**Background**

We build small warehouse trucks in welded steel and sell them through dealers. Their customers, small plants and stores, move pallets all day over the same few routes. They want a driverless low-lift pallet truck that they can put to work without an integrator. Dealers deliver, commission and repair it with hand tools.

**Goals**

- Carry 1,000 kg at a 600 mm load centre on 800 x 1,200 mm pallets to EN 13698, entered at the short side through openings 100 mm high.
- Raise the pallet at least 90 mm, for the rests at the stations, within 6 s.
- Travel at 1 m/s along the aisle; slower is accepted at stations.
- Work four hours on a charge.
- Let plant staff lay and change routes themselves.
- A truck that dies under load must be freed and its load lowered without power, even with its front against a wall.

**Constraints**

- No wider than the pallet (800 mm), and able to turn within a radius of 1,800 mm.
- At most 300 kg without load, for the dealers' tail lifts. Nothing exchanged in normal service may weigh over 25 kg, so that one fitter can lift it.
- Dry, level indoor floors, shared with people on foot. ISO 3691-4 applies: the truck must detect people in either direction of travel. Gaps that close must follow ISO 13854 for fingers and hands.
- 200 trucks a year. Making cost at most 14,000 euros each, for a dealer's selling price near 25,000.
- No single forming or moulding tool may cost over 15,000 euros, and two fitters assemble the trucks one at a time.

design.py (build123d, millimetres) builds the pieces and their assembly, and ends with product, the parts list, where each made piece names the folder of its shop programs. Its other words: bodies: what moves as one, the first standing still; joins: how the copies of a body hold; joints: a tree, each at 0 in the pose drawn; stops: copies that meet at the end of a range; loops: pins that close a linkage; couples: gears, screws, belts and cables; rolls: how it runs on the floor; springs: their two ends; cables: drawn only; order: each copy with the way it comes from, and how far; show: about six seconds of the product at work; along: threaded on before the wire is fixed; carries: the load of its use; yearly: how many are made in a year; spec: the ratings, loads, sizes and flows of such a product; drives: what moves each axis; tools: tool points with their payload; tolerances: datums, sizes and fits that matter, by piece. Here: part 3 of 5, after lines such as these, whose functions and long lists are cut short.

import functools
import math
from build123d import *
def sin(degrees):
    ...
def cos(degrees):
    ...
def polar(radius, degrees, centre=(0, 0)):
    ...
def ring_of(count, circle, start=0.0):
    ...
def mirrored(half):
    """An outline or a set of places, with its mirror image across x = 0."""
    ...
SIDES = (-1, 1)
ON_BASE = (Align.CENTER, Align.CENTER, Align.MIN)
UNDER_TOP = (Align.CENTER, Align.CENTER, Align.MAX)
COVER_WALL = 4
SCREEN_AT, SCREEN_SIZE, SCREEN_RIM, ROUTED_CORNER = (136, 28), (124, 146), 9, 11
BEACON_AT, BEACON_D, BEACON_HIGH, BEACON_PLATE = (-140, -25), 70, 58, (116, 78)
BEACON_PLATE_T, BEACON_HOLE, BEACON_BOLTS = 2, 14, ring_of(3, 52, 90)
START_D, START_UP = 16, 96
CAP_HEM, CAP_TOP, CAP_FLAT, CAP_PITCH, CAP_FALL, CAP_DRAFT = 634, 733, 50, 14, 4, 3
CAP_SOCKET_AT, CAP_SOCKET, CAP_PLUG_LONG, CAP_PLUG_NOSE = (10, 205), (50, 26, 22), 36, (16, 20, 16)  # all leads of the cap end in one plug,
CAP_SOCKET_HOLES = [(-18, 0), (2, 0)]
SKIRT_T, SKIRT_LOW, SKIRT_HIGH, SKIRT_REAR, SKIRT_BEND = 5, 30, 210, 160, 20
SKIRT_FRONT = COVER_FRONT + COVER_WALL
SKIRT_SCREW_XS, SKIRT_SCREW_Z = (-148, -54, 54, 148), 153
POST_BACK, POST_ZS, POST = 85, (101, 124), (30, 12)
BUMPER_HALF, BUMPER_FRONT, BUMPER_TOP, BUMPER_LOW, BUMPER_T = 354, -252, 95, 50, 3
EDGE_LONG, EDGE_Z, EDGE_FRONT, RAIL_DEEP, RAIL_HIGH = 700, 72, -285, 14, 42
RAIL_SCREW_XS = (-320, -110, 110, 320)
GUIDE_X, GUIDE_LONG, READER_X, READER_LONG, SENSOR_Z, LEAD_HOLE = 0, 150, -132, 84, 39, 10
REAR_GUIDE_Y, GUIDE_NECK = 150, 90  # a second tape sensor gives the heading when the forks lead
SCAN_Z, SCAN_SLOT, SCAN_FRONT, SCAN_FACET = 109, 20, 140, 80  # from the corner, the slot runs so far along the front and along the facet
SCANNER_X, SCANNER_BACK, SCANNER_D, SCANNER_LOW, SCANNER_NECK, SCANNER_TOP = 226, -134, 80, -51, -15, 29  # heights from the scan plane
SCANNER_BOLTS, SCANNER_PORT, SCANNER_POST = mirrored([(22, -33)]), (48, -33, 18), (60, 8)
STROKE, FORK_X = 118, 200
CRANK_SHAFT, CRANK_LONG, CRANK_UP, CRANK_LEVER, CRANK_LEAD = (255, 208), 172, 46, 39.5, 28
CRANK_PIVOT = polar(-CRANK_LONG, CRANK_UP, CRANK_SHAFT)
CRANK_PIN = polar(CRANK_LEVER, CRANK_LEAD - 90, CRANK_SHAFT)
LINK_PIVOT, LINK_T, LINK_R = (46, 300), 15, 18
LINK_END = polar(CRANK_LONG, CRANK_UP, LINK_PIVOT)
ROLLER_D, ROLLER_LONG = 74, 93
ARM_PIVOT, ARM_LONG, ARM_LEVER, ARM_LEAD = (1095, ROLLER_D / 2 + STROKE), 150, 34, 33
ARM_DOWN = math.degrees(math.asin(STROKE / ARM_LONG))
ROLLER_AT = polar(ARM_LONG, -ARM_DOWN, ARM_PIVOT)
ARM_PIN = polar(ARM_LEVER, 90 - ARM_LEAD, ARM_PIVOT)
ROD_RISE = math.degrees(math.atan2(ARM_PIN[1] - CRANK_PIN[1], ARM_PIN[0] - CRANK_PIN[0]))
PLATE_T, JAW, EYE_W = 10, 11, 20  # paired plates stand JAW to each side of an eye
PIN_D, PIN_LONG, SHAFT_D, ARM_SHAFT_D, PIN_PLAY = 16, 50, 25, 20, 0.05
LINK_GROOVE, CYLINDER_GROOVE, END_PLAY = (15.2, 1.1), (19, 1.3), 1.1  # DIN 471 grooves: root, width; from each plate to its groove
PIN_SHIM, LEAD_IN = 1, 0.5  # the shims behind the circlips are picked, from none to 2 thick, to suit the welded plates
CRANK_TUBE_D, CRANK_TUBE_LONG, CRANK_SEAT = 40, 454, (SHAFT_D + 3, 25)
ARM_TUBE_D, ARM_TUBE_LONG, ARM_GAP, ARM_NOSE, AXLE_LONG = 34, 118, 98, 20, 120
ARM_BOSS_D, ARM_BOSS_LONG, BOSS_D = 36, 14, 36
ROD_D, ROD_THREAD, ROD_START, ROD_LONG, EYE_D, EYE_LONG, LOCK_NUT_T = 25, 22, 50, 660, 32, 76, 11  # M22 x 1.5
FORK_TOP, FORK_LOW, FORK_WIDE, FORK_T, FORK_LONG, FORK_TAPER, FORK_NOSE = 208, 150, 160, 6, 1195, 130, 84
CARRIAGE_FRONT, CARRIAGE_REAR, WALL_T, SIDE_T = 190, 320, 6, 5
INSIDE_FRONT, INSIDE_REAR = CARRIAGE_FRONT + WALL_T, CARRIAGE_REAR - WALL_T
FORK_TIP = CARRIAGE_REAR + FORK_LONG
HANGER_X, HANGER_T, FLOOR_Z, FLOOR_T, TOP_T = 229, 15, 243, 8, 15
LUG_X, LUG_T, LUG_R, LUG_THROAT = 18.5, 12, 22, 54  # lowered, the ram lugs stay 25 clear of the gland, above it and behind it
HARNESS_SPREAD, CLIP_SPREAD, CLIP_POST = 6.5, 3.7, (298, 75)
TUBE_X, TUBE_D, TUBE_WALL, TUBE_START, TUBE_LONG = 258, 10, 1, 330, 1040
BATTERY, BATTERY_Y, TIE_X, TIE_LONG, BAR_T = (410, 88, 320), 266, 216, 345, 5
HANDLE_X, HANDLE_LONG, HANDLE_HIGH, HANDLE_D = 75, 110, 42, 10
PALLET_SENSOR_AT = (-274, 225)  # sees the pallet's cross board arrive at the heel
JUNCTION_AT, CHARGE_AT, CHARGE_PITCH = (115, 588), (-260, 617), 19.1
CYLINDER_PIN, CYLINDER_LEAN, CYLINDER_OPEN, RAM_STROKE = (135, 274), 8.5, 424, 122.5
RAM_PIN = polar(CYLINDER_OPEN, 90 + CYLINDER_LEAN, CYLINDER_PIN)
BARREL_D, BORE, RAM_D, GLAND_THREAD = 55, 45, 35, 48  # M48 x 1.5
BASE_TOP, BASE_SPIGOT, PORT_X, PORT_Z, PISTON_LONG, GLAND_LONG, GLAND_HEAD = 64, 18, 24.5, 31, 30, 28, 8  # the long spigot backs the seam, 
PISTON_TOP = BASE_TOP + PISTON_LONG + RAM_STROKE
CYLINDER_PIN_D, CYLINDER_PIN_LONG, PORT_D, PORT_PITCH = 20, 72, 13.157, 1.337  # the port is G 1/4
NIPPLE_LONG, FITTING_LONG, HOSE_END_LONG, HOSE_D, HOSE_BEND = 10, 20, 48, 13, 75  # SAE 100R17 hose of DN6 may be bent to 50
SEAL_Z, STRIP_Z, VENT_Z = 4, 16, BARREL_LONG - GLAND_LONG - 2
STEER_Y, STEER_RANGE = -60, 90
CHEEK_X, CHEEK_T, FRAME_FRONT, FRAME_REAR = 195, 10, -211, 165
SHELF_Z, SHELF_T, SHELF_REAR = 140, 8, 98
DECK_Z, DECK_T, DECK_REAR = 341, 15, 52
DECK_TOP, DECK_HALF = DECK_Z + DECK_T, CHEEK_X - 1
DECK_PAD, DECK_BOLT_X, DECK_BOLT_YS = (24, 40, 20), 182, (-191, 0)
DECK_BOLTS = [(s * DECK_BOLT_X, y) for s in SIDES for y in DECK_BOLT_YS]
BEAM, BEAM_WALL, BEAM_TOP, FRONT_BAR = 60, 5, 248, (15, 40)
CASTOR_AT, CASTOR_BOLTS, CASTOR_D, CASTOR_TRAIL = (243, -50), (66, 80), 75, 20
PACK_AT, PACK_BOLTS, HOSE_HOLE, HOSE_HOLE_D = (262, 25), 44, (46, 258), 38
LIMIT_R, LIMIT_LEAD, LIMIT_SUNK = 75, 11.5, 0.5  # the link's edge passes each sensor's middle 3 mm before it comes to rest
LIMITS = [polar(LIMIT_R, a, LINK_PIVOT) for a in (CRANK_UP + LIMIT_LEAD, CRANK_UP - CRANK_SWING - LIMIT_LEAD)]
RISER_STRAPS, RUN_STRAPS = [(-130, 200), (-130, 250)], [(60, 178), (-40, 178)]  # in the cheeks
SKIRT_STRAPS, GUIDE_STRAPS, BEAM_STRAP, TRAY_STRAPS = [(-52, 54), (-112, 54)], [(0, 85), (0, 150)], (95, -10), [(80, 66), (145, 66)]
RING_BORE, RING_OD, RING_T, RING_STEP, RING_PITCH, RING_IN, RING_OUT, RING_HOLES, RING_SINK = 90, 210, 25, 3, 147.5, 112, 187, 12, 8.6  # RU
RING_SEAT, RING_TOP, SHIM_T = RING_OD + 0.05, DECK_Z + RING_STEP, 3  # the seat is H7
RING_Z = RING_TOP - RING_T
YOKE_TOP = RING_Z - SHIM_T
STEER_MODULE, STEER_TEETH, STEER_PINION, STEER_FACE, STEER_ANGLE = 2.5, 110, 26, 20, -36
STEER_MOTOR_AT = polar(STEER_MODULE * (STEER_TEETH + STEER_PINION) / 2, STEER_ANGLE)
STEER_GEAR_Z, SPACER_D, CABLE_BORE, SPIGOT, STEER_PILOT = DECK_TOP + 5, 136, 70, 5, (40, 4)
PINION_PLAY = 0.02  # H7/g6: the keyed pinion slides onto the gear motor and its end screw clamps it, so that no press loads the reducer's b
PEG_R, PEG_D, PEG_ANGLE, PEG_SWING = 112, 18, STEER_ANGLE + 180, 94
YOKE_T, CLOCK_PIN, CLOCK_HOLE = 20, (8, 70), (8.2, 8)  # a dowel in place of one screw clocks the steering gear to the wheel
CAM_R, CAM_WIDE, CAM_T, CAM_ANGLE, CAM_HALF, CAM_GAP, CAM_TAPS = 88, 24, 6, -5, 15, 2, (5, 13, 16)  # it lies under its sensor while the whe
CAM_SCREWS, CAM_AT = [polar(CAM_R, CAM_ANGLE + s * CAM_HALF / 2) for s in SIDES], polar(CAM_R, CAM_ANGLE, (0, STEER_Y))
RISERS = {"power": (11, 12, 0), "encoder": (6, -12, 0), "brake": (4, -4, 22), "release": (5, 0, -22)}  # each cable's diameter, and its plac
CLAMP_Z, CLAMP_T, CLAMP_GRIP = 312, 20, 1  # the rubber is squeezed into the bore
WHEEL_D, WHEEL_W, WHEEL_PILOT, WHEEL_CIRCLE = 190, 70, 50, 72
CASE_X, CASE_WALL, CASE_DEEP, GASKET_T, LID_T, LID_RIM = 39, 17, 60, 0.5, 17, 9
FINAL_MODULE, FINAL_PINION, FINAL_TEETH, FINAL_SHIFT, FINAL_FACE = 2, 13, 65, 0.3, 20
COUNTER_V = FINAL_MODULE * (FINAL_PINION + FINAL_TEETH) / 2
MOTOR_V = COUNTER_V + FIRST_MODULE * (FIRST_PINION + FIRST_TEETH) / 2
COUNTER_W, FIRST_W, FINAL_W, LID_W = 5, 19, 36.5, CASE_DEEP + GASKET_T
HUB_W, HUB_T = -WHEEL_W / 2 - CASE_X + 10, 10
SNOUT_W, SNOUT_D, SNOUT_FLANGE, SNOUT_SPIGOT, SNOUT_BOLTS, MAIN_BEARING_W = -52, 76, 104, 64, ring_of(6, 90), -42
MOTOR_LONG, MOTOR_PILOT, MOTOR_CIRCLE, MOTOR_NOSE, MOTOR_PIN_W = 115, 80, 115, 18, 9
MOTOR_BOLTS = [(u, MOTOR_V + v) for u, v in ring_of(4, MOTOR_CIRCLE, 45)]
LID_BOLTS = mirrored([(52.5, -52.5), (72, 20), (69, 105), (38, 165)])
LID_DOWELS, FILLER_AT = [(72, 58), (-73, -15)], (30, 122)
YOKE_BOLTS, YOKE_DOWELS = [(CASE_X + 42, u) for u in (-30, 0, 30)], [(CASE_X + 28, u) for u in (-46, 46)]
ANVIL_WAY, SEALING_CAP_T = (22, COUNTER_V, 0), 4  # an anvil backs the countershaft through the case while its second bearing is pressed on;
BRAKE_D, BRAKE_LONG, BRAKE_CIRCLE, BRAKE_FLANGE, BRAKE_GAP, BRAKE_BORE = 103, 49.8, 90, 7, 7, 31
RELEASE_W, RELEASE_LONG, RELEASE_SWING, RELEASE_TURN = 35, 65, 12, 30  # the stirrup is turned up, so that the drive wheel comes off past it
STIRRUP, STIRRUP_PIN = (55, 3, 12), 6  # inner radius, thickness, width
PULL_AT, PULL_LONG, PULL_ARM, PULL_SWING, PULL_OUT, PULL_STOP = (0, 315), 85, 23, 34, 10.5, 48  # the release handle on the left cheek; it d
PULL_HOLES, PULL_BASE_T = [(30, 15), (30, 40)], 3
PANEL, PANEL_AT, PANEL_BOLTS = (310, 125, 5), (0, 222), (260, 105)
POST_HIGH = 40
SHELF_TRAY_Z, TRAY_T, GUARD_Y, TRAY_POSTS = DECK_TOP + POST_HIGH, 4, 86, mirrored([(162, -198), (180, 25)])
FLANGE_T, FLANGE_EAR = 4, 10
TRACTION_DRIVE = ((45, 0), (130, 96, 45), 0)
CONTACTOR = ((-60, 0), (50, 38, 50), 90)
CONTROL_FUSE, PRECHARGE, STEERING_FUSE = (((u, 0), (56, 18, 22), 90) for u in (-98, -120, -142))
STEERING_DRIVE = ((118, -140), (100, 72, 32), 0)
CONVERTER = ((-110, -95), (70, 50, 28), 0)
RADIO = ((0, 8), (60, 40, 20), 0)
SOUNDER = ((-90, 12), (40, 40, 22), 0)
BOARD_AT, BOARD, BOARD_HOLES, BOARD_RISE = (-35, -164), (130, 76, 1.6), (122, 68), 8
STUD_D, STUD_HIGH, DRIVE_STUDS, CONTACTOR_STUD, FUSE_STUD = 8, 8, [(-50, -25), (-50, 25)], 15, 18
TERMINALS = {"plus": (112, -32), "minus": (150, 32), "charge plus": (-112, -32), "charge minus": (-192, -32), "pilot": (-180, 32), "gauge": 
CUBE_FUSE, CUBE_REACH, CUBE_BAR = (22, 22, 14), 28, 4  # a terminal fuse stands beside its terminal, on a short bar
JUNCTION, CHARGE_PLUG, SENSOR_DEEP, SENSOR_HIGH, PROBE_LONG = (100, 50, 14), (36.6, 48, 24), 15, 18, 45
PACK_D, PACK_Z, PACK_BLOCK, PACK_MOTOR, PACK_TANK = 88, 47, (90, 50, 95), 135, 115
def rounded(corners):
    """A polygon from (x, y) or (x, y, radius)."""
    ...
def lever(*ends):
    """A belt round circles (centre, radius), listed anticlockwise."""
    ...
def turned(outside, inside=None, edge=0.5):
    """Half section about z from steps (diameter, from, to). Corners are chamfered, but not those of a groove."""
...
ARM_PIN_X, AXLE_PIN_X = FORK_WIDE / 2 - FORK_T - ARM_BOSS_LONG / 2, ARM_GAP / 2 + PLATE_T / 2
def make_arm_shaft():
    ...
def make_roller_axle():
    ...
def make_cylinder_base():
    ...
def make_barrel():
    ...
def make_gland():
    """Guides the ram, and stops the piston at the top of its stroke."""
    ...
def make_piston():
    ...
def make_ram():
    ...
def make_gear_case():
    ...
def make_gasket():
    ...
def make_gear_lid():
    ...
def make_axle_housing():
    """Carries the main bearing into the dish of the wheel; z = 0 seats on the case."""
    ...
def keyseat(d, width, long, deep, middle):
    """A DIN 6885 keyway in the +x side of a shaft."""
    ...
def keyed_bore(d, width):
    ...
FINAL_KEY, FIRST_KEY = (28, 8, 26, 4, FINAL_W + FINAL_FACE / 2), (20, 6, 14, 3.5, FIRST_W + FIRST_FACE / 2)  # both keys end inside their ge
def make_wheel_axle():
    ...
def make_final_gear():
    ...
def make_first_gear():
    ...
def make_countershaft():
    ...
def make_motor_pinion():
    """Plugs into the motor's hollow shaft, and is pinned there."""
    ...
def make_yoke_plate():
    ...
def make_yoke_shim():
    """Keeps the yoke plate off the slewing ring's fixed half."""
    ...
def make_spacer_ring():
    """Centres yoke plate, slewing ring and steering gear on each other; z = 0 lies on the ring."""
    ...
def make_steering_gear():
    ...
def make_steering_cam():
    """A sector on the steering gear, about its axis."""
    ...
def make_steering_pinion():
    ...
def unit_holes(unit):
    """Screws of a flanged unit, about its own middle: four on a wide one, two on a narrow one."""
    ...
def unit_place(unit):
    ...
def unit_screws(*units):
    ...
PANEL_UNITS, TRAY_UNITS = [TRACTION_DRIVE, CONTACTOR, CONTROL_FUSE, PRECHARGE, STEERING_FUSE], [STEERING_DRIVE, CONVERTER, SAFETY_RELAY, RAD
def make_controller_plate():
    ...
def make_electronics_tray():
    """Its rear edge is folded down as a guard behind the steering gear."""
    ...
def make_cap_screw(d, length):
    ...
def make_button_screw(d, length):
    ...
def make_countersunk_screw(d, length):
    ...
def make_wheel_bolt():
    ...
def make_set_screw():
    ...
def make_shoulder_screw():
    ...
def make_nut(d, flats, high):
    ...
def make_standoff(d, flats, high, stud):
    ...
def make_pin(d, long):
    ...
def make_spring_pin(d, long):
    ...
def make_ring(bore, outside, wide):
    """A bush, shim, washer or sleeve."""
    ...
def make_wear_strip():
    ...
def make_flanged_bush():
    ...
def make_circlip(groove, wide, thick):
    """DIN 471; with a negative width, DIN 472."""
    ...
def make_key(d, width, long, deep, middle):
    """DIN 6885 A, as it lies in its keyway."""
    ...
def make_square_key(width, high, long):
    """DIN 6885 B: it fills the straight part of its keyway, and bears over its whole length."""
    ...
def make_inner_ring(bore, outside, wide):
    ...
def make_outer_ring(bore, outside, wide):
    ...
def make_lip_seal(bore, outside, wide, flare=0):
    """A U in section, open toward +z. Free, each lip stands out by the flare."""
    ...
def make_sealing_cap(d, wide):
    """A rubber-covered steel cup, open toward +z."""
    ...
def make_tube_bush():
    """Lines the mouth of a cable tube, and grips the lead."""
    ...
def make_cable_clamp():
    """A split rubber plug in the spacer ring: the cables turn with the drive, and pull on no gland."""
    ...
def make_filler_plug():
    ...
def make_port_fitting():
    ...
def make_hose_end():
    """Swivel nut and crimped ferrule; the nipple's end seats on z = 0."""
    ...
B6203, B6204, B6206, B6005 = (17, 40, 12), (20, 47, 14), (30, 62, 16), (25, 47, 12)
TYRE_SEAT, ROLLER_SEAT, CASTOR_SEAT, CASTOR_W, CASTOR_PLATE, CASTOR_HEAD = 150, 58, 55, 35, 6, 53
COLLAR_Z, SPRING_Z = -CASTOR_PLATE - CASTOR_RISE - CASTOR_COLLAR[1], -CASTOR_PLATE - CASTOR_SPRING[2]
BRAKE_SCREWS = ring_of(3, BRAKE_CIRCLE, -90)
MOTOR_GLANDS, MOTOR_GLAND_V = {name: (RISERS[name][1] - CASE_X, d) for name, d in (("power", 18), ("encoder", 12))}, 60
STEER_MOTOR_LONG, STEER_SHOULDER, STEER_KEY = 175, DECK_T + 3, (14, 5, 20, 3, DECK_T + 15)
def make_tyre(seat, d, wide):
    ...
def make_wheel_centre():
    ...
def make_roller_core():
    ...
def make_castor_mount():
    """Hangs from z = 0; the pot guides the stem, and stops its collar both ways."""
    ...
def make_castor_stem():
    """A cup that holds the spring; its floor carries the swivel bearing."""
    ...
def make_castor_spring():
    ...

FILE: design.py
def make_castor_fork():
    axle, top, leg = (CASTOR_TRAIL, CASTOR_D / 2 - SHELF_Z), -CASTOR_HEAD - 0.1, CASTOR_W / 2 + 0.5
    with BuildPart() as fork:
        with BuildSketch(Plane.YZ):
            add(rounded([(-28, top), (-28, top - 12), (axle[0] - 12, axle[1] - 14, 12), (axle[0] + 14, axle[1] - 14, 12), (32, top)]))
        extrude(amount=leg + 5, both=True)
        with Locations((0, 0, top - 6)):
            Box(2 * leg, 100, 100, align=UNDER_TOP, mode=Mode.SUBTRACT)
        with Locations((0, 0, top)):
            Cylinder(12, CASTOR_HEAD + SPRING_Z, align=ON_BASE)
        with Locations(across(0, axle)):
            Cylinder(6, 2 * leg + 16)
    return fork.part


def make_traction_motor():
    """Flange on z = 0, glands toward +y."""
    with BuildPart() as motor:
        with BuildSketch():
            RectangleRounded(100, 100, 8)
            add(holes(6.6, *ring_of(4, MOTOR_CIRCLE, 45)), mode=Mode.SUBTRACT)
        extrude(amount=-10)
        revolve(turned([(BRAKE_D, -MOTOR_LONG, 14 - MOTOR_LONG), (96, 14 - MOTOR_LONG, 0), (MOTOR_PILOT - 0.03, 0, 3)]), Axis.Z)
        for w, d in MOTOR_GLANDS.values():
            with Locations(facing((0, 40, w), (0, 1, 0))):
                Cylinder(d / 2, MOTOR_GLAND_V - 40, align=ON_BASE)
        Cylinder(10.05, 2 * MOTOR_LONG, mode=Mode.SUBTRACT)
        extrude(Pos(0, 0, -MOTOR_LONG) * holes(5, *BRAKE_SCREWS), 11, mode=Mode.SUBTRACT)
    return motor.part


def make_traction_rotor():
    with BuildPart() as rotor:
        revolve(turned([(14, -MOTOR_LONG - BRAKE_FLANGE - 22, -MOTOR_LONG), (20, -MOTOR_LONG, MOTOR_NOSE)]), Axis.Z)
        with Locations((0, 0, MOTOR_NOSE)):
            Cylinder(6, MOTOR_NOSE + 8, align=UNDER_TOP, mode=Mode.SUBTRACT)
        with Locations((0, 0, MOTOR_PIN_W)):
            Cylinder(2, 30, rotation=(90, 0, 0), mode=Mode.SUBTRACT)
        with Locations((7, 0, -MOTOR_LONG - BRAKE_FLANGE - 11)):
            Box(4, 5, 16)  # key for the brake's hub
    return rotor.part


def make_brake_body():
    """The disc is clamped against the brake's own steel flange."""
    with BuildPart() as body:
        for low, high in ((0, BRAKE_FLANGE), (BRAKE_FLANGE + BRAKE_GAP, BRAKE_LONG)):
            revolve(turned([(BRAKE_D, low, high)], [(BRAKE_BORE, low, high)], edge=1), Axis.Z)
        extrude(holes(9, *BRAKE_SCREWS), BRAKE_LONG)
        with BuildSketch(Plane.XY.offset(1)), Locations(Rot(0, 0, RELEASE_TURN)):
            add(lever(((BRAKE_D / 2, 0), 10), ((RELEASE_LONG, 0), 7)))  # stop of the release cable's sheath
            add(holes(RISERS["release"][0], (RELEASE_LONG, 0)), mode=Mode.SUBTRACT)
        extrude(amount=BRAKE_FLANGE - 2)
        extrude(holes(5.3, *BRAKE_SCREWS), BRAKE_LONG, mode=Mode.SUBTRACT)
        with Locations(*[Rot(0, 0, RELEASE_TURN) * facing((0, s * (BRAKE_D / 2 - 3), RELEASE_W), (0, s, 0)) for s in SIDES]):
            Cylinder(STIRRUP_PIN / 2 + 0.05, 5, align=ON_BASE, mode=Mode.SUBTRACT)
    return body.part


def make_brake_lever():
    """A stirrup that tilts about y. While its cable is drawn it holds the armature off the disc; let go, the brake's springs take it back."""
    radius, thick, wide = STIRRUP
    with BuildPart() as release:
        with BuildSketch():
            Circle(radius + thick)
            Circle(radius, mode=Mode.SUBTRACT)
            split(bisect_by=Plane.YZ.offset(-wide / 2))
        extrude(amount=wide / 2, both=True)
        with BuildSketch():
            add(lever(((radius, 0), 9), ((RELEASE_LONG, 0), 7)))
            add([holes(2 * radius, (0, 0)), holes(RISERS["release"][0], (RELEASE_LONG, 0))], mode=Mode.SUBTRACT)
        extrude(amount=thick / 2, both=True)
        with Locations(*[facing((0, s * (BRAKE_D / 2 - 2.9), 0), (0, s, 0)) for s in SIDES]):
            Cylinder(STIRRUP_PIN / 2, radius + thick - BRAKE_D / 2 + 2, align=ON_BASE)
    return release.part


def make_release_base():
    """Lies on the cheek; the handle turns on its post, and the cable's sheath stands in its stop."""
    with BuildPart() as base:
        with BuildSketch():
            add(rounded([(-PULL_ARM - 7, PULL_STOP, 3), (-PULL_ARM - 7, 10, 5), (-10, -12, 8), (38, -12, 5), (38, PULL_STOP, 5)]))
            add(holes(5.5, *PULL_HOLES), mode=Mode.SUBTRACT)
        extrude(amount=PULL_BASE_T)
        revolve(turned([(16, 0, PULL_OUT - 2.6), (8, PULL_OUT - 2.6, PULL_OUT + 2.6), (14, PULL_OUT + 2.6, PULL_OUT + 5)]), Axis.Z)
        with Locations((-PULL_ARM, PULL_STOP, 0)):
            Box(12, 10, PULL_OUT + 6, align=(Align.CENTER, Align.MAX, Align.MIN))
        with Locations((-PULL_ARM, PULL_STOP, PULL_OUT)):
            Cylinder(RISERS["release"][0] / 2, 30, rotation=(90, 0, 0), mode=Mode.SUBTRACT)
    return base.part


def make_release_handle():
    """It is lifted to free the wheel, and has no catch: its spring and its own weight put it back."""
    with BuildPart() as handle:
        with BuildSketch():
            add([lever(((0, 0), 10), ((PULL_LONG, 0), 7)), lever(((-PULL_ARM, 0), 4), ((0, 0), 10))])
            Circle(4.05, mode=Mode.SUBTRACT)
        extrude(amount=2.5, both=True)
        revolve(Pos(PULL_LONG, 0) * turned([(16, 2.5, 32)], edge=2), Axis((PULL_LONG, 0, 0), (0, 0, 1)))
    return handle.part


def make_brake_disc():
    with BuildPart() as disc:
        revolve(turned([(79, 0.1, BRAKE_GAP - 0.1), (30, BRAKE_GAP - 0.1, 20)]), Axis.Z)
        extrude(keyed_bore(14, 5), 20, mode=Mode.SUBTRACT)
    return disc.part


def make_slewing_inner():
    with BuildPart() as ring:
        revolve(turned([(RING_PITCH - 0.2, 0, RING_T)], [(RING_BORE, 0, RING_T)], edge=1), Axis.Z)
        extrude(holes(9, *INNER_BOLTS), RING_T, mode=Mode.SUBTRACT)
    return ring.part


def make_slewing_outer():
    with BuildPart() as ring:
        revolve(turned([(RING_OD - 0.03, 0, RING_T)], [(RING_PITCH + 0.2, 0, RING_T)], edge=1), Axis.Z)
        extrude(holes(9, *OUTER_BOLTS), RING_T, mode=Mode.SUBTRACT)
        extrude(holes(14, *OUTER_BOLTS), RING_SINK, mode=Mode.SUBTRACT)
    return ring.part


def make_steering_motor():
    """Servo motor and planetary reducer; flange on z = 0, gland toward +y."""
    with BuildPart() as motor:
        revolve(turned([(62, -75, 0), (39.97, 0, 3)]), Axis.Z)
        with BuildSketch(Plane.XY.offset(-75)):
            RectangleRounded(60, 60, 8)
        extrude(amount=75 - STEER_MOTOR_LONG)
        with Locations(facing((0, 30, 30 - STEER_MOTOR_LONG), (0, 1, 0))):
            Cylinder(7, 10, align=ON_BASE)
        Cylinder(8.55, 60, mode=Mode.SUBTRACT)
        extrude(holes(5, *ring_of(4, 52, 45)), -13, mode=Mode.SUBTRACT)
    return motor.part


def make_steering_output():
    end = STEER_SHOULDER + STEER_FACE + 3.5
    with BuildPart() as shaft:
        revolve(turned([(17, -29.9, STEER_SHOULDER), (STEER_KEY[0] - PINION_PLAY, STEER_SHOULDER, end)]), Axis.Z)
        add(keyseat(*STEER_KEY), mode=Mode.SUBTRACT)
        with Locations((0, 0, end)):
            Cylinder(3, 16, align=UNDER_TOP, mode=Mode.SUBTRACT)
    return shaft.part


PACK_PORT, VALVE_AT = facing((-12, 14, PACK_BLOCK[2] + 12), (1, 0, 0)), (24, -12)


def make_power_pack():
    """Stands on its valve block; motor and pump contactor toward -y, tank toward +y."""
    half = PACK_BLOCK[1] / 2
    with BuildPart() as pack:
        Box(*PACK_BLOCK, align=ON_BASE)
        revolve(upright(0, (0, PACK_Z)) * turned([(PACK_D, -half - PACK_TANK, -half)], edge=6), Axis((0, 0, PACK_Z), (0, 1, 0)))
        revolve(upright(0, (0, PACK_Z)) * turned([(PACK_D - 6, half, half + PACK_MOTOR)], edge=3), Axis((0, 0, PACK_Z), (0, 1, 0)))
        with Locations((0, -half - PACK_MOTOR + 40, PACK_Z + 36)):
            Box(40, 50, 36, align=ON_BASE)
        with Locations(*[upright(-half - PACK_MOTOR, (s * 12, PACK_Z - 10 + 6 * s)) for s in SIDES]):
            Cylinder(STUD_D / 2, STUD_HIGH, align=ON_BASE)
        with Locations(PACK_PORT):
            Cylinder(PORT_D / 2, NIPPLE_LONG, align=UNDER_TOP)
        with Locations((PACK_PORT.position.X - NIPPLE_LONG, PACK_PORT.position.Y, PACK_BLOCK[2])):
            Box(20, 19, 22, align=(Align.MAX, Align.CENTER, Align.MIN))  # elbow of the pressure port
        with Locations((*VALVE_AT, PACK_BLOCK[2])):
            Cylinder(13, 40, align=ON_BASE)  # coil of the lowering valve
            Cylinder(7, 52, align=ON_BASE)  # its knob, which lowers the forks by hand
        with Locations((-12, half + PACK_TANK - 25, PACK_Z)):
            Cylinder(9, PACK_D / 2 + 10, align=ON_BASE)  # breather
        extrude(holes(8, *[(s * PACK_BOLTS / 2, 0) for s in SIDES]), 16, mode=Mode.SUBTRACT)
    return pack.part


# ---- Bought electrics ----
def flanged_unit(unit, studs=()):
    long, wide, high = unit[1]
    with BuildPart() as body:
        Box(long, wide, high, align=ON_BASE)
        chamfer(body.edges().group_by(Axis.Z)[-1], 1.5)
        with BuildSketch():
            RectangleRounded(long + 2 * FLANGE_EAR, wide, 2)
            add(holes(4.5, *unit_holes(unit)), mode=Mode.SUBTRACT)
        extrude(amount=FLANGE_T)
        if studs:
            extrude(Pos(0, 0, high) * holes(STUD_D, *studs), STUD_HIGH)
    return body.part


def make_motor_drive(unit, studs=()):
    long, wide, high = unit[1]
    with BuildPart() as drive:
        add(flanged_unit(unit, studs))
        with Locations((0.12 * long, 0, high)), GridLocations(0, 8, 1, wide // 8 - 2):
            Box(0.6 * long, 5, 6, align=UNDER_TOP, mode=Mode.SUBTRACT)
    return drive.part


def make_contactor():
    return flanged_unit(CONTACTOR, [(s * CONTACTOR_STUD, 0) for s in SIDES])


def make_fuse_holder():
    return flanged_unit(CONTROL_FUSE, [(s * FUSE_STUD, 0) for s in SIDES])


def make_precharge_relay():
    with BuildPart() as relay:
        add(flanged_unit(PRECHARGE, [(s * FUSE_STUD, 0) for s in SIDES]))
        with Locations((0, 0, PRECHARGE[1][2])):
            Box(18, 10, 4, align=ON_BASE)  # its resistor
    return relay.part


def make_terminal_fuse():
    """Screwed onto a terminal at z = 0; the lead goes on the stud above the fuse."""
    wide, long, high = CUBE_FUSE
    with BuildPart() as fuse:
        with BuildSketch():
            with Locations((CUBE_REACH / 2, 0)):
                RectangleRounded(CUBE_REACH + long, wide, 3)
            Circle(4.5, mode=Mode.SUBTRACT)
        extrude(amount=CUBE_BAR)
        with BuildSketch(Plane.XY.offset(CUBE_BAR)):
            with Locations((CUBE_REACH, 0)):
                RectangleRounded(long, wide, 3)
        extrude(amount=high)
        extrude(up(CUBE_BAR + high) * holes(STUD_D, (CUBE_REACH, 0)), STUD_HIGH + 2)
    return fuse.part

def make_scanner():
    """Its back lies on z = 0, and it scans in the plane y = 0."""
    r, (port_x, port_y, port_z) = SCANNER_D / 2, SCANNER_PORT
    with BuildPart() as scanner:
        with BuildSketch(Plane.XZ.offset(-SCANNER_NECK)):
            add(rounded(mirrored([(r, 0, 4), (r, r)])))
            with Locations((0, r)):
                Circle(r)
        extrude(amount=SCANNER_NECK - SCANNER_LOW)
        window = [(0, SCANNER_NECK), (r - 13, SCANNER_NECK), (r - 6, SCANNER_TOP - 12), (r - 4, SCANNER_TOP - 12), (r - 4, SCANNER_TOP, 3), (0, SCANNER_TOP)]
        revolve(up(r) * rounded(window), Axis((0, 0, r), (0, 1, 0)))
        with Locations((0, port_y, port_z)):
            Cylinder(6, 2 * port_x, rotation=(0, 90, 0))  # an M12 socket on each side
        extrude(holes(6, *SCANNER_BOLTS), 10, mode=Mode.SUBTRACT)
    return scanner.part


def make_radio():
    with BuildPart() as radio:
        add(flanged_unit(RADIO))
        with Locations((-20, 0, RADIO[1][2])):
            Cone(5, 3.5, 105, align=ON_BASE)
    return radio.part


def make_sounder():
    with BuildPart() as sounder:
        add(flanged_unit(SOUNDER))
        extrude(Pos(0, 0, SOUNDER[1][2]) * holes(4, (0, 0), *ring_of(6, 16)), -4, mode=Mode.SUBTRACT)
    return sounder.part


def make_battery():
    with BuildPart() as battery:
        Box(*BATTERY, align=ON_BASE)
        fillet(battery.edges().filter_by(Axis.Z), 8)
        extrude(up(BATTERY[2]) * holes(2 * STUD_D, *TERMINALS.values()), STUD_HIGH)
        extrude(up(BATTERY[2] + STUD_HIGH) * holes(STUD_D, TERMINALS["plus"], TERMINALS["charge plus"]), -12, mode=Mode.SUBTRACT)
        for s in SIDES:
            a, b, low, high = s * HANDLE_X - HANDLE_LONG / 2, s * HANDLE_X + HANDLE_LONG / 2, BATTERY[2], BATTERY[2] + HANDLE_HIGH
            with BuildLine(Plane.XZ) as handle:
                FilletPolyline((a, low), (a, high), (b, high), (b, low), radius=1.5 * HANDLE_D)
            sweep(up(low) * holes(HANDLE_D, (a, 0)), handle.line)
    return battery.part


def make_junction_box():
    with BuildPart() as box:
        Box(*JUNCTION, align=UNDER_TOP)
        fillet(box.edges().filter_by(Axis.Z), 4)
        Cylinder(3, 10, align=UNDER_TOP, mode=Mode.SUBTRACT)
    return box.part


def make_cap_socket():
    """Screwed on at z = 0, with its mouth toward +x."""
    long, _, high = CAP_SOCKET
    with BuildPart() as socket:
        Box(*CAP_SOCKET, align=ON_BASE)
        fillet(socket.edges().filter_by(Axis.X), 2)
        with Locations((long / 2, 0, high / 2)):
            Box(*CAP_PLUG_NOSE, align=(Align.MAX, Align.CENTER, Align.CENTER), mode=Mode.SUBTRACT)
        extrude(holes(4.5, *CAP_SOCKET_HOLES), high, mode=Mode.SUBTRACT)
    return socket.part


def make_cap_plug():
    """About the socket's mouth."""
    _, wide, high = CAP_SOCKET
    with BuildPart() as plug:
        Box(CAP_PLUG_LONG, wide, high - 2, align=(Align.MIN, Align.CENTER, Align.CENTER))
        fillet(plug.edges().filter_by(Axis.X), 2)
        Box(*[size - 0.1 for size in CAP_PLUG_NOSE], align=(Align.MAX, Align.CENTER, Align.CENTER))
        with Locations((4, 0, high / 2 - 1)):
            Box(16, 8, 3, align=(Align.MIN, Align.CENTER, Align.MIN))  # button of the latch
    return plug.part


def make_charge_connector():
    """Screwed on at z = 0, with its mouth toward -y."""
    wide, long, thick = CHARGE_PLUG
    with BuildPart() as plug:
        with Locations((0, 14, 0)):
            Box(wide, long, thick, align=(Align.CENTER, Align.MAX, Align.MIN))
        fillet(plug.edges().filter_by(Axis.Y), 3)
        with Locations(*[(s * 8, 14 - long, thick / 2) for s in SIDES]):
            Box(13, 30, 10, mode=Mode.SUBTRACT)
        extrude(holes(3.7, *[(s * CHARGE_PITCH / 2, 0) for s in SIDES]), thick, mode=Mode.SUBTRACT)
    return plug.part


def make_sensor_bar(long):
    with BuildPart() as bar:
        with BuildSketch():
            RectangleRounded(long, SENSOR_HIGH, 3)
            add(holes(5.5, *[(s * (long / 2 - 10), 0) for s in SIDES]), mode=Mode.SUBTRACT)
        extrude(amount=SENSOR_DEEP)
        extrude(holes(LEAD_HOLE - 0.5, (0, 2)), -SKIRT_T - 1)  # cable outlet
    return bar.part


def make_probe():
    """A sensor in an M12 x 1 barrel, with its face on z = 0."""
    with BuildPart() as probe:
        revolve(turned([(9, -PROBE_LONG, 8 - PROBE_LONG), (12, 8 - PROBE_LONG, 0)]), Axis.Z)
    return probe.part


def make_bumper_rail():
    """Back on y = 0, open toward -y."""
    half = RAIL_HIGH / 2
    with BuildPart() as rail:
        with BuildSketch(Plane.YZ):
            top = [(0, half), (-RAIL_DEEP, half, 1.5), (-RAIL_DEEP, 13), (2 - RAIL_DEEP, 13), (2 - RAIL_DEEP, half - 2.5), (-3, half - 2.5)]
            add(rounded([*top, *[(p[0], -p[1], *p[2:]) for p in reversed(top)]]))
        extrude(amount=EDGE_LONG / 2, both=True)
        extrude(upright(0) * holes(LEAD_HOLE - 0.5, (0, 0)), -BUMPER_T - 1)  # cable outlet
        extrude(upright(0) * holes(5, (0, 0)), -BUMPER_T - 1, mode=Mode.SUBTRACT)
        extrude(upright(0) * (holes(5.5, *[(x, 0) for x in RAIL_SCREW_XS]) + holes(5, (0, 0))), 3, mode=Mode.SUBTRACT)
    return rail.part


def make_bumper_edge():
    """A hollow rubber profile round a contact strip; its foot slides into the rail."""
    nose, half = EDGE_FRONT - BUMPER_FRONT, RAIL_HIGH / 2 - 2.5
    with BuildPart() as edge:
        with BuildSketch(Plane.YZ):
            top = [(-7, half), (2 - RAIL_DEEP, half), (2 - RAIL_DEEP, 13), (-RAIL_DEEP, 13), (-RAIL_DEEP, half - 2), (nose, half - 4, 11)]
            add(rounded([*top, *[(p[0], -p[1], *p[2:]) for p in reversed(top)]]))
        extrude(amount=EDGE_LONG / 2, both=True)
    return edge.part


def panel_body(bezel, rim, barrel, long, room):
    """Bezel on z = 0, threaded barrel behind the panel, and room for the part that moves."""
    with BuildPart() as body:
        revolve(turned([(barrel - 2, -long, -16), (barrel, -16, 0), (bezel, 0, rim)], edge=0.6), Axis.Z)
        if room:
            with Locations((0, 0, rim)):
                Cylinder(room / 2 + 0.1, 11, align=UNDER_TOP, mode=Mode.SUBTRACT)
    return body.part


def make_stop_body():
    return panel_body(30, 11, 22, 44, 18)


def make_stop_head():
    with BuildPart() as head:
        revolve(Plane.XZ * rounded([(0, 5), (9, 5), (9, 16), (20, 16, 1.5), (20, 29, 8), (0, 30)]), Axis.Z)
    return head.part


def make_key_switch():
    return panel_body(30, 7, 22, 34, 19)


def make_key_barrel():
    with BuildPart() as barrel:
        revolve(turned([(19, -3.9, 8)]), Axis.Z)
        with Locations((0, 0, 8)):
            Box(2, 9, 16, mode=Mode.SUBTRACT)
    return barrel.part


def make_gauge():
    return panel_body(29, 5, 22, 30, 0)


def make_start_body():
    return panel_body(START_D + 2, 2, START_D, 26, 12)


def make_start_button():
    with BuildPart() as button:
        revolve(turned([(12, -6.5, 2.5)], edge=0.3), Axis.Z)
    return button.part


BEACON_BASE = 10


def make_beacon_base():
    with BuildPart() as base:
        revolve(turned([(BEACON_HOLE - 2, -18, 0), (BEACON_D, 0, BEACON_BASE), (BEACON_D - 6, BEACON_BASE, BEACON_BASE + 6)], edge=0.6), Axis.Z)
        extrude(holes(4, *BEACON_BOLTS), 12, mode=Mode.SUBTRACT)
    return base.part


def make_beacon_dome():
    r = BEACON_D / 2 - 1
    with BuildPart() as dome:
        revolve(Plane.XZ * strip([(r, BEACON_BASE), (r, BEACON_HIGH), (0, BEACON_HIGH)], 2, 20), Axis.Z)
    return dome.part


SCREEN_T, SCREEN_DEEP = 7, 12


def make_screen():
    with BuildPart() as screen:
        with BuildSketch():
            RectangleRounded(*SCREEN_SIZE, 5)
        extrude(amount=SCREEN_T)
        chamfer(screen.edges().group_by(Axis.Z)[-1], 1)
        with BuildSketch():
            RectangleRounded(*[s - 2 * SCREEN_RIM - 1 for s in SCREEN_SIZE], ROUTED_CORNER)
        extrude(amount=-SCREEN_DEEP)
        with Locations((0, 0, SCREEN_T)):
            Box(*[s - 2 * SCREEN_RIM for s in SCREEN_SIZE], 1, mode=Mode.SUBTRACT)
        extrude(holes(3, *grid((0, 0), [s - SCREEN_RIM for s in SCREEN_SIZE])), 5.5, mode=Mode.SUBTRACT)
    return screen.part


# ---- Places ----
def pair(x, thick, place=(0, 0), turn=0, about=0):
    """Two plates, left and right, whose inner faces lie x from the middle."""
    return [across(about - x - thick, place, 1, turn), across(about + x, place, 1, turn)]


def outward(x, place, about=0):
    return [across(about + s * x, place, s) for s in SIDES]


def inward(x, place):
    return [across(s * x, place, -s) for s in SIDES]


FORKS = [s * FORK_X for s in SIDES]
PIVOTS = [(x, p) for x in FORKS for p in (CRANK_PIVOT, CRANK_PIN, ARM_PIN)]
LINK_X = CHEEK_X - LINK_T - 0.5
RODS = [facing((x, *CRANK_PIN), (0, cos(ROD_RISE), sin(ROD_RISE)), (1, 0, 0)) for x in FORKS]
CYLINDER = Pos(0, *CYLINDER_PIN) * Rot(CYLINDER_LEAN, 0, 0)
PISTON = CYLINDER * up(PISTON_TOP - PISTON_LONG)
PORT = CYLINDER * facing((-PORT_X, 0, PORT_Z), (-1, 0, 0))
STEERING = Pos(0, STEER_Y)
STEER_MOTOR = STEERING * Pos(*STEER_MOTOR_AT, DECK_Z) * Rot(0, 0, STEER_ANGLE)
STEER_SHAFT = STEER_MOTOR * Rot(0, 0, 180 / STEER_PINION)
PEG = STEERING * Pos(*polar(PEG_R, PEG_ANGLE), DECK_TOP)
GEARBOX = across(CASE_X, (STEER_Y, WHEEL_D / 2))
AXLE, COUNTER, MOTOR = GEARBOX * Rot(0, 0, -90), GEARBOX * Pos(0, COUNTER_V) * Rot(0, 0, -90), GEARBOX * Pos(0, MOTOR_V)
ROTOR, BRAKE = MOTOR * Rot(0, 0, 90), MOTOR * up(-MOTOR_LONG) * Rot(0, 180, 0)
RELEASE, PULL = BRAKE * up(RELEASE_W) * Rot(0, 0, RELEASE_TURN), facing((-CHEEK_X - CHEEK_T, *PULL_AT), (-1, 0, 0), (0, -1, 0))
PULL_HANDLE = PULL * up(PULL_OUT) * Rot(0, 0, -PULL_SWING / 2)
CAM_TOP = STEER_GEAR_Z + STEER_FACE + CAM_T
STEERING_SENSOR, SOCKET = Pos(*CAM_AT) * under(CAM_TOP + CAM_GAP), Pos(*CAP_SOCKET_AT, CAP_HEM + TOP_T)
CASTORS = [Pos(s * CASTOR_AT[0], CASTOR_AT[1], SHELF_Z) for s in SIDES]
CASTOR_WHEELS = [across(s * CASTOR_AT[0], (CASTOR_AT[1] + CASTOR_TRAIL, CASTOR_D / 2)) for s in SIDES]
PACK, CLIP = Pos(-PACK_AT[0], PACK_AT[1], SHELF_Z + SHELF_T), Pos(*CLIP_POST, SHELF_Z + SHELF_T + POST_HIGH)
ON_PANEL, ON_SHELF = across(CHEEK_X + CHEEK_T + PANEL[2], PANEL_AT), up(SHELF_TRAY_Z + TRAY_T)
ON_BOARD = ON_SHELF * Pos(*BOARD_AT, BOARD_RISE + BOARD[2])
PACK_CELLS = Pos(0, BATTERY_Y, FLOOR_Z + FLOOR_T)
MAIN_FUSE, CHARGE_FUSE = (PACK_CELLS * Pos(*TERMINALS[name], BATTERY[2] + STUD_HIGH) * Rot(0, 0, turn) for name, turn in (("plus", 0), ("charge plus", 180)))
HOSE_ENDS = [PACK * PACK_PORT, PORT * up(FITTING_LONG)]
SCANNERS = [upright(SCANNER_BACK, (s * SCANNER_X, SCAN_Z)) for s in SIDES]
REAR_GUIDE = upright(REAR_GUIDE_Y) * Rot(0, 180, 0)
PALLET_SENSOR = facing((PALLET_SENSOR_AT[0], CARRIAGE_REAR - LIMIT_SUNK, PALLET_SENSOR_AT[1]), (0, 1, 0), (1, 0, 0))
BEACON = on_tray(*BEACON_AT)
LIMIT_SENSORS = [across(-CHEEK_X - LIMIT_SUNK, p) for p in LIMITS]
TUBE_MOUTHS = [facing((s * TUBE_X, y, TUBE_Z), (0, way, 0)) for s in SIDES for y, way in ((TUBE_START, -1), (TUBE_START + TUBE_LONG, 1))]
PHOTOCELLS = [facing((x, FORK_TIP, PHOTOCELL_Z), (0, 1, 0), (1, 0, 0)) for x in FORKS]
LEFT_RISER, RIGHT_RISER = ([facing((s * CHEEK_X, *p), (-s, 0, 0), (0, s, 0)) for p in RISER_STRAPS] for s in SIDES)
SKIRT_RUN = [facing((x, SKIRT_FRONT + SKIRT_T, z), (0, 1, 0), (0, 0, 1)) for x, z in SKIRT_STRAPS]
REAR_RUN = [*[upright(REAR_GUIDE_Y - SKIRT_T, p) for p in GUIDE_STRAPS], facing((BEAM_STRAP[0], CYLINDER_PIN[0] + BEAM_STRAP[1], BEAM_TOP - BEAM), (0, 0, -1), (0, 1, 0)),
            *[facing((CHEEK_X, *p), (-1, 0, 0), (0, 0, -1)) for p in RUN_STRAPS]]
TRAY_RUN = [ON_SHELF * Pos(*p) * Rot(0, 0, -90) for p in TRAY_STRAPS]
STRAPS = {"Lead tie": REAR_RUN, "Pair tie": [*RIGHT_RISER, *SKIRT_RUN], "Bundle tie": LEFT_RISER, "Motor lead tie": TRAY_RUN}

if __name__ == "__main__":
    link_pin, pin_clip, crank_plate, arm_cheek, arm_lug = make_link_pin(), make_circlip(LINK_GROOVE[0], 2.2, 1), make_crank_plate(), make_arm_cheek(), make_arm_lug()
    cheek, shelf, side_wall, fork, fork_tip, probe = make_cheek(), make_castor_shelf(), make_side_wall(), make_fork(), make_fork_tip(), make_probe()
    assembly = Compound(children=[
        STEERING * up(DECK_Z) * make_deck(),  # Deck-1
        *[Pos(x, y, DECK_Z - DECK_PAD[2]) * Rot(0, 0, 180 * (x < 0)) * make_deck_pad() for x, y in DECK_BOLTS],  # Deck pad
        *[Pos(*p, DECK_TOP) * make_cap_screw(10, 35) for p in DECK_BOLTS],  # Deck screw
        *[p * cheek for p in pair(CHEEK_X, CHEEK_T)],  # Cheek
        *[p * make_pivot_boss() for p in pair(FORK_X - EYE_W / 2, EYE_W, CRANK_PIVOT)],  # Pivot boss
        *[p * shelf for p in (up(SHELF_Z + SHELF_T) * Rot(0, 180, 0), up(SHELF_Z))],  # Castor shelf
        *[on_flank(s, POST_BACK, sum(POST_ZS) / 2, COVER_WALL + SKIRT_T) * make_skirt_post() for s in SIDES],  # Skirt post
        upright(FRAME_FRONT, (0, SKIRT_SCREW_Z)) * make_front_bar(),  # Front bar-1
        Pos(0, CYLINDER_PIN[0], BEAM_TOP - BEAM / 2) * make_cylinder_beam(),  # Cylinder beam-1
        *[p * make_cylinder_lug() for p in pair(LUG_X, LUG_T, CYLINDER_PIN)],  # Cylinder lug
        *[p * make_scanner_post() for p in SCANNERS],  # Scanner post
        *[p * make_scanner() for p in SCANNERS],  # Safety scanner
        *[p * Pos(*q) * under(-SCANNER_POST[1]) * make_cap_screw(6, 16) for p in SCANNERS for q in SCANNER_BOLTS],  # Scanner screw
        REAR_GUIDE * make_guide_plate(),  # Guide plate-1

        *[p * make_castor_mount() for p in CASTORS],  # Castor mount
        *[p * make_castor_stem() for p in CASTORS],  # Castor stem
        *[p * up(SPRING_Z) * make_castor_spring() for p in CASTORS],  # Castor spring
        *[p * make_castor_fork() for p in CASTORS],  # Castor fork
        *[p * up(-CASTOR_W / 2) * make_ring(12.1, CASTOR_SEAT, CASTOR_W) for p in CASTOR_WHEELS],  # Castor hub
        *[p * make_tyre(CASTOR_SEAT, CASTOR_D, CASTOR_W) for p in CASTOR_WHEELS],  # Castor tyre
        *[p * Pos(*q) * under(-CASTOR_PLATE) * make_cap_screw(8, 16) for p in CASTORS for q in grid((0, 0), CASTOR_BOLTS)],  # Castor screw with thread lock

        STEERING * up(RING_Z) * make_slewing_outer(),  # Slewing outer ring-1
        STEERING * up(RING_Z) * make_slewing_inner(),  # Slewing inner ring-1
        *[STEERING * Pos(*p) * under(RING_Z + RING_SINK) * make_cap_screw(8, 30) for p in OUTER_BOLTS],  # Outer ring screw
        STEERING * up(RING_TOP) * make_spacer_ring(),  # Spacer ring-1
        STEERING * up(STEER_GEAR_Z) * make_steering_gear(),  # Steering gear-1
        *[STEERING * Pos(*p, STEER_GEAR_Z + STEER_FACE) * make_cap_screw(8, 80) for p in INNER_SCREWS],  # Inner ring screw
        STEERING * up(CLAMP_Z) * make_cable_clamp(),  # Cable clamp-1
        STEERING * up(CAM_TOP - CAM_T) * make_steering_cam(),  # Steering cam-1
        *[STEERING * Pos(*p, CAM_TOP) * make_countersunk_screw(5, 16) for p in CAM_SCREWS],  # Cam screw with thread lock
        STEERING * Pos(*CLOCK_AT, YOKE_TOP - YOKE_T) * make_pin(*CLOCK_PIN),  # Clocking dowel-1
        PEG * make_ring(10.2, PEG_D, 22),  # Steering buffer-1
        PEG * up(22) * make_cap_screw(10, 35),  # Buffer screw-1
        STEER_MOTOR * make_steering_motor(),  # Steering motor-1
        STEER_SHAFT * make_steering_output(),  # Steering motor shaft-1
        *[STEERING * Pos(*p, DECK_TOP) * make_countersunk_screw(5, 25) for p in STEER_MOTOR_BOLTS],  # Steering motor screw
        STEER_SHAFT * make_key(*STEER_KEY),  # Pinion key-1
        STEER_SHAFT * up(STEER_SHOULDER) * make_steering_pinion(),  # Steering pinion-1
        STEER_SHAFT * up(STEER_SHOULDER + STEER_FACE + 4) * make_ring(6.4, 18, 1.6),  # Pinion washer-1
        STEER_SHAFT * up(STEER_SHOULDER + STEER_FACE + 5.6) * make_cap_screw(6, 16),  # Pinion screw with thread lock-1

        STEERING * up(YOKE_TOP) * make_yoke_shim(),  # Yoke shim-1
        STEERING * up(YOKE_TOP - YOKE_T) * make_yoke_plate(),  # Yoke plate-1
        *[STEERING * Pos(*p, YOKE_TOP) * make_countersunk_screw(10, 40) for p in YOKE_BOLTS],  # Yoke screw
        *[STEERING * Pos(*p, YOKE_TOP - YOKE_T - 14) * make_pin(8, 28) for p in YOKE_DOWELS],  # Yoke dowel
        GEARBOX * make_gear_case(),  # Gear case-1
        GEARBOX * up(CASE_DEEP) * make_gasket(),  # Gasket-1
        GEARBOX * up(LID_W) * make_gear_lid(),  # Gear lid-1
        *[GEARBOX * Pos(*p, LID_W + LID_RIM) * make_cap_screw(5, 20) for p in LID_BOLTS],  # Lid screw
        *[GEARBOX * Pos(*p, CASE_DEEP - 12) * make_pin(6, 20) for p in LID_DOWELS],  # Lid dowel
        GEARBOX * Pos(*FILLER_AT, LID_W + LID_RIM) * make_ring(10.2, 14, 1),  # Plug sealing ring-1
        GEARBOX * Pos(*FILLER_AT, LID_W + LID_RIM + 1) * make_filler_plug(),  # Filler plug-1
        COUNTER * make_sealing_cap(ANVIL_WAY[0], SEALING_CAP_T),  # Sealing cap-1
        GEARBOX * make_axle_housing(),  # Axle housing-1
        *[GEARBOX * Pos(*p) * under(-10) * make_cap_screw(6, 20) for p in SNOUT_BOLTS],  # Housing screw
        GEARBOX * up(SNOUT_W) * make_lip_seal(40, 62, 7),  # Oil seal-1
        GEARBOX * up(MAIN_BEARING_W - 2) * make_circlip(65, -4.5, 2),  # Housing circlip-1
        GEARBOX * up(MAIN_BEARING_W) * make_outer_ring(*B6206),  # Main bearing outer-1
        GEARBOX * up(MAIN_BEARING_W) * make_inner_ring(*B6206),  # Main bearing inner-1
        AXLE * up(MAIN_BEARING_W + B6206[2]) * make_circlip(28.6, 3.5, 1.5),  # Axle circlip-1
        GEARBOX * up(LID_W) * make_outer_ring(*B6005),  # Lid bearing outer-1
        GEARBOX * up(LID_W) * make_inner_ring(*B6005),  # Lid bearing inner-1
        AXLE * make_wheel_axle(),  # Wheel axle-1
        AXLE * Pos(FINAL_KEY[0] / 2 - FINAL_KEY[3], 0, FINAL_KEY[4]) * Rot(0, 90, 0) * make_square_key(8, 7, 18),  # Final gear key-1
        AXLE * up(FINAL_W) * make_final_gear(),  # Final gear-1
        AXLE * up(FINAL_W + FINAL_FACE) * make_circlip(26.6, 3.2, 1.5),  # Gear circlip-1
        AXLE * up(-CASE_X) * make_wheel_centre(),  # Drive wheel centre-1
        AXLE * up(-CASE_X) * make_tyre(TYRE_SEAT, WHEEL_D, WHEEL_W),  # Drive tyre-1
        *[AXLE * Pos(*p) * under(HUB_W - 10) * make_wheel_bolt() for p in ring_of(4, WHEEL_CIRCLE)],  # Wheel bolt
        COUNTER * make_countershaft(),  # Countershaft-1
        COUNTER * make_key(*FIRST_KEY),  # First gear key-1
        COUNTER * up(FIRST_W) * make_first_gear(),  # First gear-1
        COUNTER * up(FIRST_W - 2) * make_ring(17.05, 24, 2),  # Gear shim-1
        *[COUNTER * up(w) * make_outer_ring(*B6203) for w in (COUNTER_W, LID_W)],  # Countershaft bearing outer
        *[COUNTER * up(w) * make_inner_ring(*B6203) for w in (COUNTER_W, LID_W)],  # Countershaft bearing inner
        MOTOR * make_traction_motor(),  # Traction motor-1
        ROTOR * make_traction_rotor(),  # Traction motor shaft-1
        ROTOR * make_motor_pinion(),  # Motor pinion-1
        ROTOR * up(MOTOR_PIN_W) * Rot(90, 0, 0) * make_spring_pin(4, 20),  # Pinion pin-1
        *[GEARBOX * Pos(*p) * under(-10) * make_cap_screw(6, 20) for p in MOTOR_BOLTS],  # Traction motor screw
        BRAKE * make_brake_body(),  # Brake-1
        BRAKE * up(BRAKE_FLANGE) * Rot(0, 0, 90) * make_brake_disc(),  # Brake disc-1
        RELEASE * make_brake_lever(),  # Brake release lever-1
        *[BRAKE * Pos(*p, BRAKE_LONG) * make_cap_screw(5, 60) for p in BRAKE_SCREWS],  # Brake screw
        PULL * make_release_base(),  # Release handle base-1
        PULL_HANDLE * make_release_handle(),  # Release handle-1
        *[PULL * Pos(*p, PULL_BASE_T) * make_button_screw(5, 12) for p in PULL_HOLES],  # Release handle screw

        upright(INSIDE_FRONT) * make_front_wall(),  # Front wall-1
        upright(CARRIAGE_REAR) * make_back_wall(),  # Back wall-1
        *[Pos(0, CRANK_SHAFT[0]) * Rot(0, 0, a) * side_wall for a in (180, 0)],  # Side wall
        *[p * make_hanger() for p in pair(HANGER_X, HANGER_T)],  # Hanger
        Pos(0, CRANK_SHAFT[0], FLOOR_Z) * make_battery_floor(),  # Battery floor-1
        up(CAP_HEM) * make_top_plate(),  # Top plate-1
        *[p * make_ram_lug() for p in pair(LUG_X, LUG_T)],  # Ram lug
        *[p * make_link_lug() for p in pair(CHEEK_X, CHEEK_T, LINK_END)],  # Link lug
        *[Pos(x, 0) * fork for x in FORKS],  # Fork
        *[Pos(x, 0) * fork_tip for x in FORKS],  # Fork tip
        *[upright(TUBE_START + TUBE_LONG, (s * TUBE_X, TUBE_Z)) * make_cable_tube() for s in SIDES],  # Cable tube
        *[p * make_tube_bush() for p in TUBE_MOUTHS],  # Tube bush
        *[p * make_arm_boss() for x in FORKS for p in pair(AXLE_LONG / 2, ARM_BOSS_LONG, ARM_PIVOT, about=x)],  # Arm boss
        across(0, CRANK_SHAFT) * make_long_shaft(),  # Long shaft-1
        *[Pos(s * (HANGER_X + HANGER_T / 2), *CRANK_SHAFT) * under(-16 - (SHAFT_D - PIN_PLAY) / 2) * make_set_screw() for s in SIDES],  # Shaft set screw
        *[across(x, ARM_PIVOT) * make_arm_shaft() for x in FORKS],  # Arm shaft
        *[Pos(x + s * ARM_PIN_X, *ARM_PIVOT) * make_spring_pin(5, 35) for x in FORKS for s in SIDES],  # Arm shaft pin

        across(0, CRANK_SHAFT) * make_crank_tube(),  # Crank tube-1
        *[p * crank_plate for x in FORKS for p in pair(JAW, PLATE_T, CRANK_SHAFT, CRANK_UP, x)],  # Crank plate
        *[p * make_flanged_bush() for p in outward(CRANK_TUBE_LONG / 2, CRANK_SHAFT)],  # Crank bush
        *[across(x, p) * link_pin for x, p in PIVOTS],  # Link pin
        *[q * pin_clip for x, p in PIVOTS for q in outward(JAW + PLATE_T + END_PLAY + 0.05, p, x)],  # Link pin circlip
        *[q * make_ring(PIN_D, 22, PIN_SHIM) for x, p in PIVOTS for q in outward(JAW + PLATE_T, p, x)],  # Link pin shim
        *[across(x - EYE_W / 2, p) * make_ring(PIN_D, PIN_D + 2, EYE_W) for x, p in PIVOTS],  # Pin bush
        *[p * make_rod_eye() for p in RODS],  # Rod eye

        *[p * up(EYE_LONG) * Rot(0, 0, 30) * make_nut(ROD_THREAD, 32, LOCK_NUT_T) for p in RODS],  # Rod lock nut
        *[p * up(ROD_START) * make_push_rod() for p in RODS],  # Push rod
        *[across(x - EYE_W / 2, ARM_PIN, 1, ROD_RISE) * make_rod_head() for x in FORKS],  # Rod head
        *[across(x, ARM_PIVOT) * make_arm_tube() for x in FORKS],  # Arm tube
        *[p * arm_cheek for x in FORKS for p in pair(ARM_GAP / 2, PLATE_T, ARM_PIVOT, -ARM_DOWN, x)],  # Arm cheek
        *[p * arm_lug for x in FORKS for p in pair(JAW, PLATE_T, ARM_PIVOT, 90 - ARM_LEAD, x)],  # Arm lug
        *[p * make_ring(ARM_SHAFT_D, ARM_SHAFT_D + 3, 25) for x in FORKS for p in pair(ARM_TUBE_LONG / 2 - 25, 25, ARM_PIVOT, about=x)],  # Arm bush
        *[across(x, ROLLER_AT, 1, -ARM_DOWN) * make_roller_axle() for x in FORKS],  # Roller axle
        *[across(x + s * AXLE_PIN_X, ROLLER_AT, 1, -ARM_DOWN) * Rot(90, 0, 0) * make_spring_pin(5, 35) for x in FORKS for s in SIDES],  # Roller axle pin
        *[p * make_ring(20.05, 28, 2) for x in FORKS for p in outward(ROLLER_LONG / 2, ROLLER_AT, x)],  # Roller shim
        *[p * make_inner_ring(*B6204) for x in FORKS for p in outward(ROLLER_LONG / 2 - B6204[2], ROLLER_AT, x)],  # Roller bearing inner
        *[p * make_outer_ring(*B6204) for x in FORKS for p in outward(ROLLER_LONG / 2 - B6204[2], ROLLER_AT, x)],  # Roller bearing outer
        *[across(x, ROLLER_AT) * make_roller_core() for x in FORKS],  # Roller core
        *[across(x, ROLLER_AT) * make_tyre(ROLLER_SEAT, ROLLER_D, ROLLER_LONG) for x in FORKS],  # Roller tyre
        *[p * make_upper_link() for p in pair(LINK_X, LINK_T, LINK_PIVOT, CRANK_UP)],  # Upper link
        *[p * make_ring(PIN_D, PIN_D + 2, LINK_T) for q in (LINK_PIVOT, LINK_END) for p in pair(LINK_X, LINK_T, q)],  # Link bush
        *[p * make_shoulder_screw() for q in (LINK_PIVOT, LINK_END) for p in inward(CHEEK_X - LINK_T - 1, q)],  # Link screw
        *[p * make_nut(12, 18, 6) for q in (LINK_PIVOT, LINK_END) for p in outward(CHEEK_X + CHEEK_T, q)],  # Link nut

        CYLINDER * make_cylinder_base(),  # Cylinder base-1
        CYLINDER * up(BASE_TOP - BASE_SPIGOT) * make_barrel(),  # Cylinder barrel-1
        CYLINDER * up(PISTON_TOP) * make_gland(),  # Cylinder gland-1
        CYLINDER * up(PISTON_TOP + GLAND_LONG + GLAND_HEAD - 5) * make_lip_seal(RAM_D, RAM_D + 8, 5),  # Wiper-1
        PORT * make_port_fitting(),  # Port fitting-1
        PISTON * make_piston(),  # Piston-1
        PISTON * under(SEAL_Z + 7.5) * make_lip_seal(BORE - 10, BORE, 7, 0.45),  # Piston seal-1
        PISTON * up(STRIP_Z + 0.15) * make_wear_strip(),  # Wear strip-1
        CYLINDER * up(PISTON_TOP) * make_ram(),  # Ram-1
        *[across(-12.5, p) * make_ring(CYLINDER_PIN_D, CYLINDER_PIN_D + 3, 25) for p in (CYLINDER_PIN, RAM_PIN)],  # Cylinder bush
        *[across(0, p) * make_cylinder_pin() for p in (CYLINDER_PIN, RAM_PIN)],  # Cylinder pin
        *[q * make_circlip(CYLINDER_GROOVE[0], 2.6, 1.2) for p in (CYLINDER_PIN, RAM_PIN) for q in outward(LUG_X + LUG_T + END_PLAY + 0.05, p)],  # Cylinder pin circlip
        *[q * make_ring(CYLINDER_PIN_D, 28, PIN_SHIM) for p in (CYLINDER_PIN, RAM_PIN) for q in outward(LUG_X + LUG_T, p)],  # Cylinder pin shim
        PACK * make_power_pack(),  # Power pack-1
        *[Pos(-x, y) * under(SHELF_Z) * make_cap_screw(8, 20) for x, y in PACK_HOLES],  # Power pack screw
        *[p * make_hose_end() for p in HOSE_ENDS],  # Hose end
        *[p * probe for p in LIMIT_SENSORS],  # Limit sensor
        *[p * under(LIMIT_SUNK - CHEEK_T) * make_nut(12, 17, 4) for p in LIMIT_SENSORS],  # Limit sensor nut
        *[p * probe for p in PHOTOCELLS],  # Photocell
        *[p * under(-FORK_T) * make_nut(12, 17, 4) for p in PHOTOCELLS],  # Photocell nut
        PALLET_SENSOR * probe,  # Pallet sensor-1
        PALLET_SENSOR * under(LIMIT_SUNK - WALL_T) * make_nut(12, 17, 4),  # Pallet sensor nut-1
        STEERING_SENSOR * probe,  # Steering sensor-1
        ON_SHELF * Pos(*CAM_AT) * make_nut(12, 17, 4),  # Steering sensor nut-1

        ON_PANEL * up(-PANEL[2]) * make_controller_plate(),  # Controller plate-1
        *[ON_PANEL * Pos(*p) * make_cap_screw(6, 12) for p in grid((0, 0), PANEL_BOLTS)],  # Controller plate screw
        ON_PANEL * unit_place(TRACTION_DRIVE) * make_motor_drive(TRACTION_DRIVE, DRIVE_STUDS),  # Traction controller-1
        ON_PANEL * unit_place(CONTACTOR) * make_contactor(),  # Main contactor-1
        ON_PANEL * unit_place(PRECHARGE) * make_precharge_relay(),  # Precharge relay-1
        ON_PANEL * unit_place(CONTROL_FUSE) * make_fuse_holder(),  # Control fuse-1
        ON_PANEL * unit_place(STEERING_FUSE) * make_fuse_holder(),  # Steering fuse-1
        *[ON_PANEL * p * up(FLANGE_T) * make_cap_screw(4, 8) for p in unit_screws(*PANEL_UNITS)],  # Panel unit screw
        *[Pos(*p, DECK_TOP) * make_standoff(6, 10, POST_HIGH, 10) for p in TRAY_POSTS],  # Tray post
        up(SHELF_TRAY_Z) * make_electronics_tray(),  # Electronics tray-1
        *[ON_SHELF * Pos(*p) * make_cap_screw(6, 12) for p in TRAY_POSTS],  # Tray screw
        ON_SHELF * unit_place(STEERING_DRIVE) * make_motor_drive(STEERING_DRIVE),  # Steering controller-1
        ON_SHELF * unit_place(CONVERTER) * make_motor_drive(CONVERTER),  # Converter-1
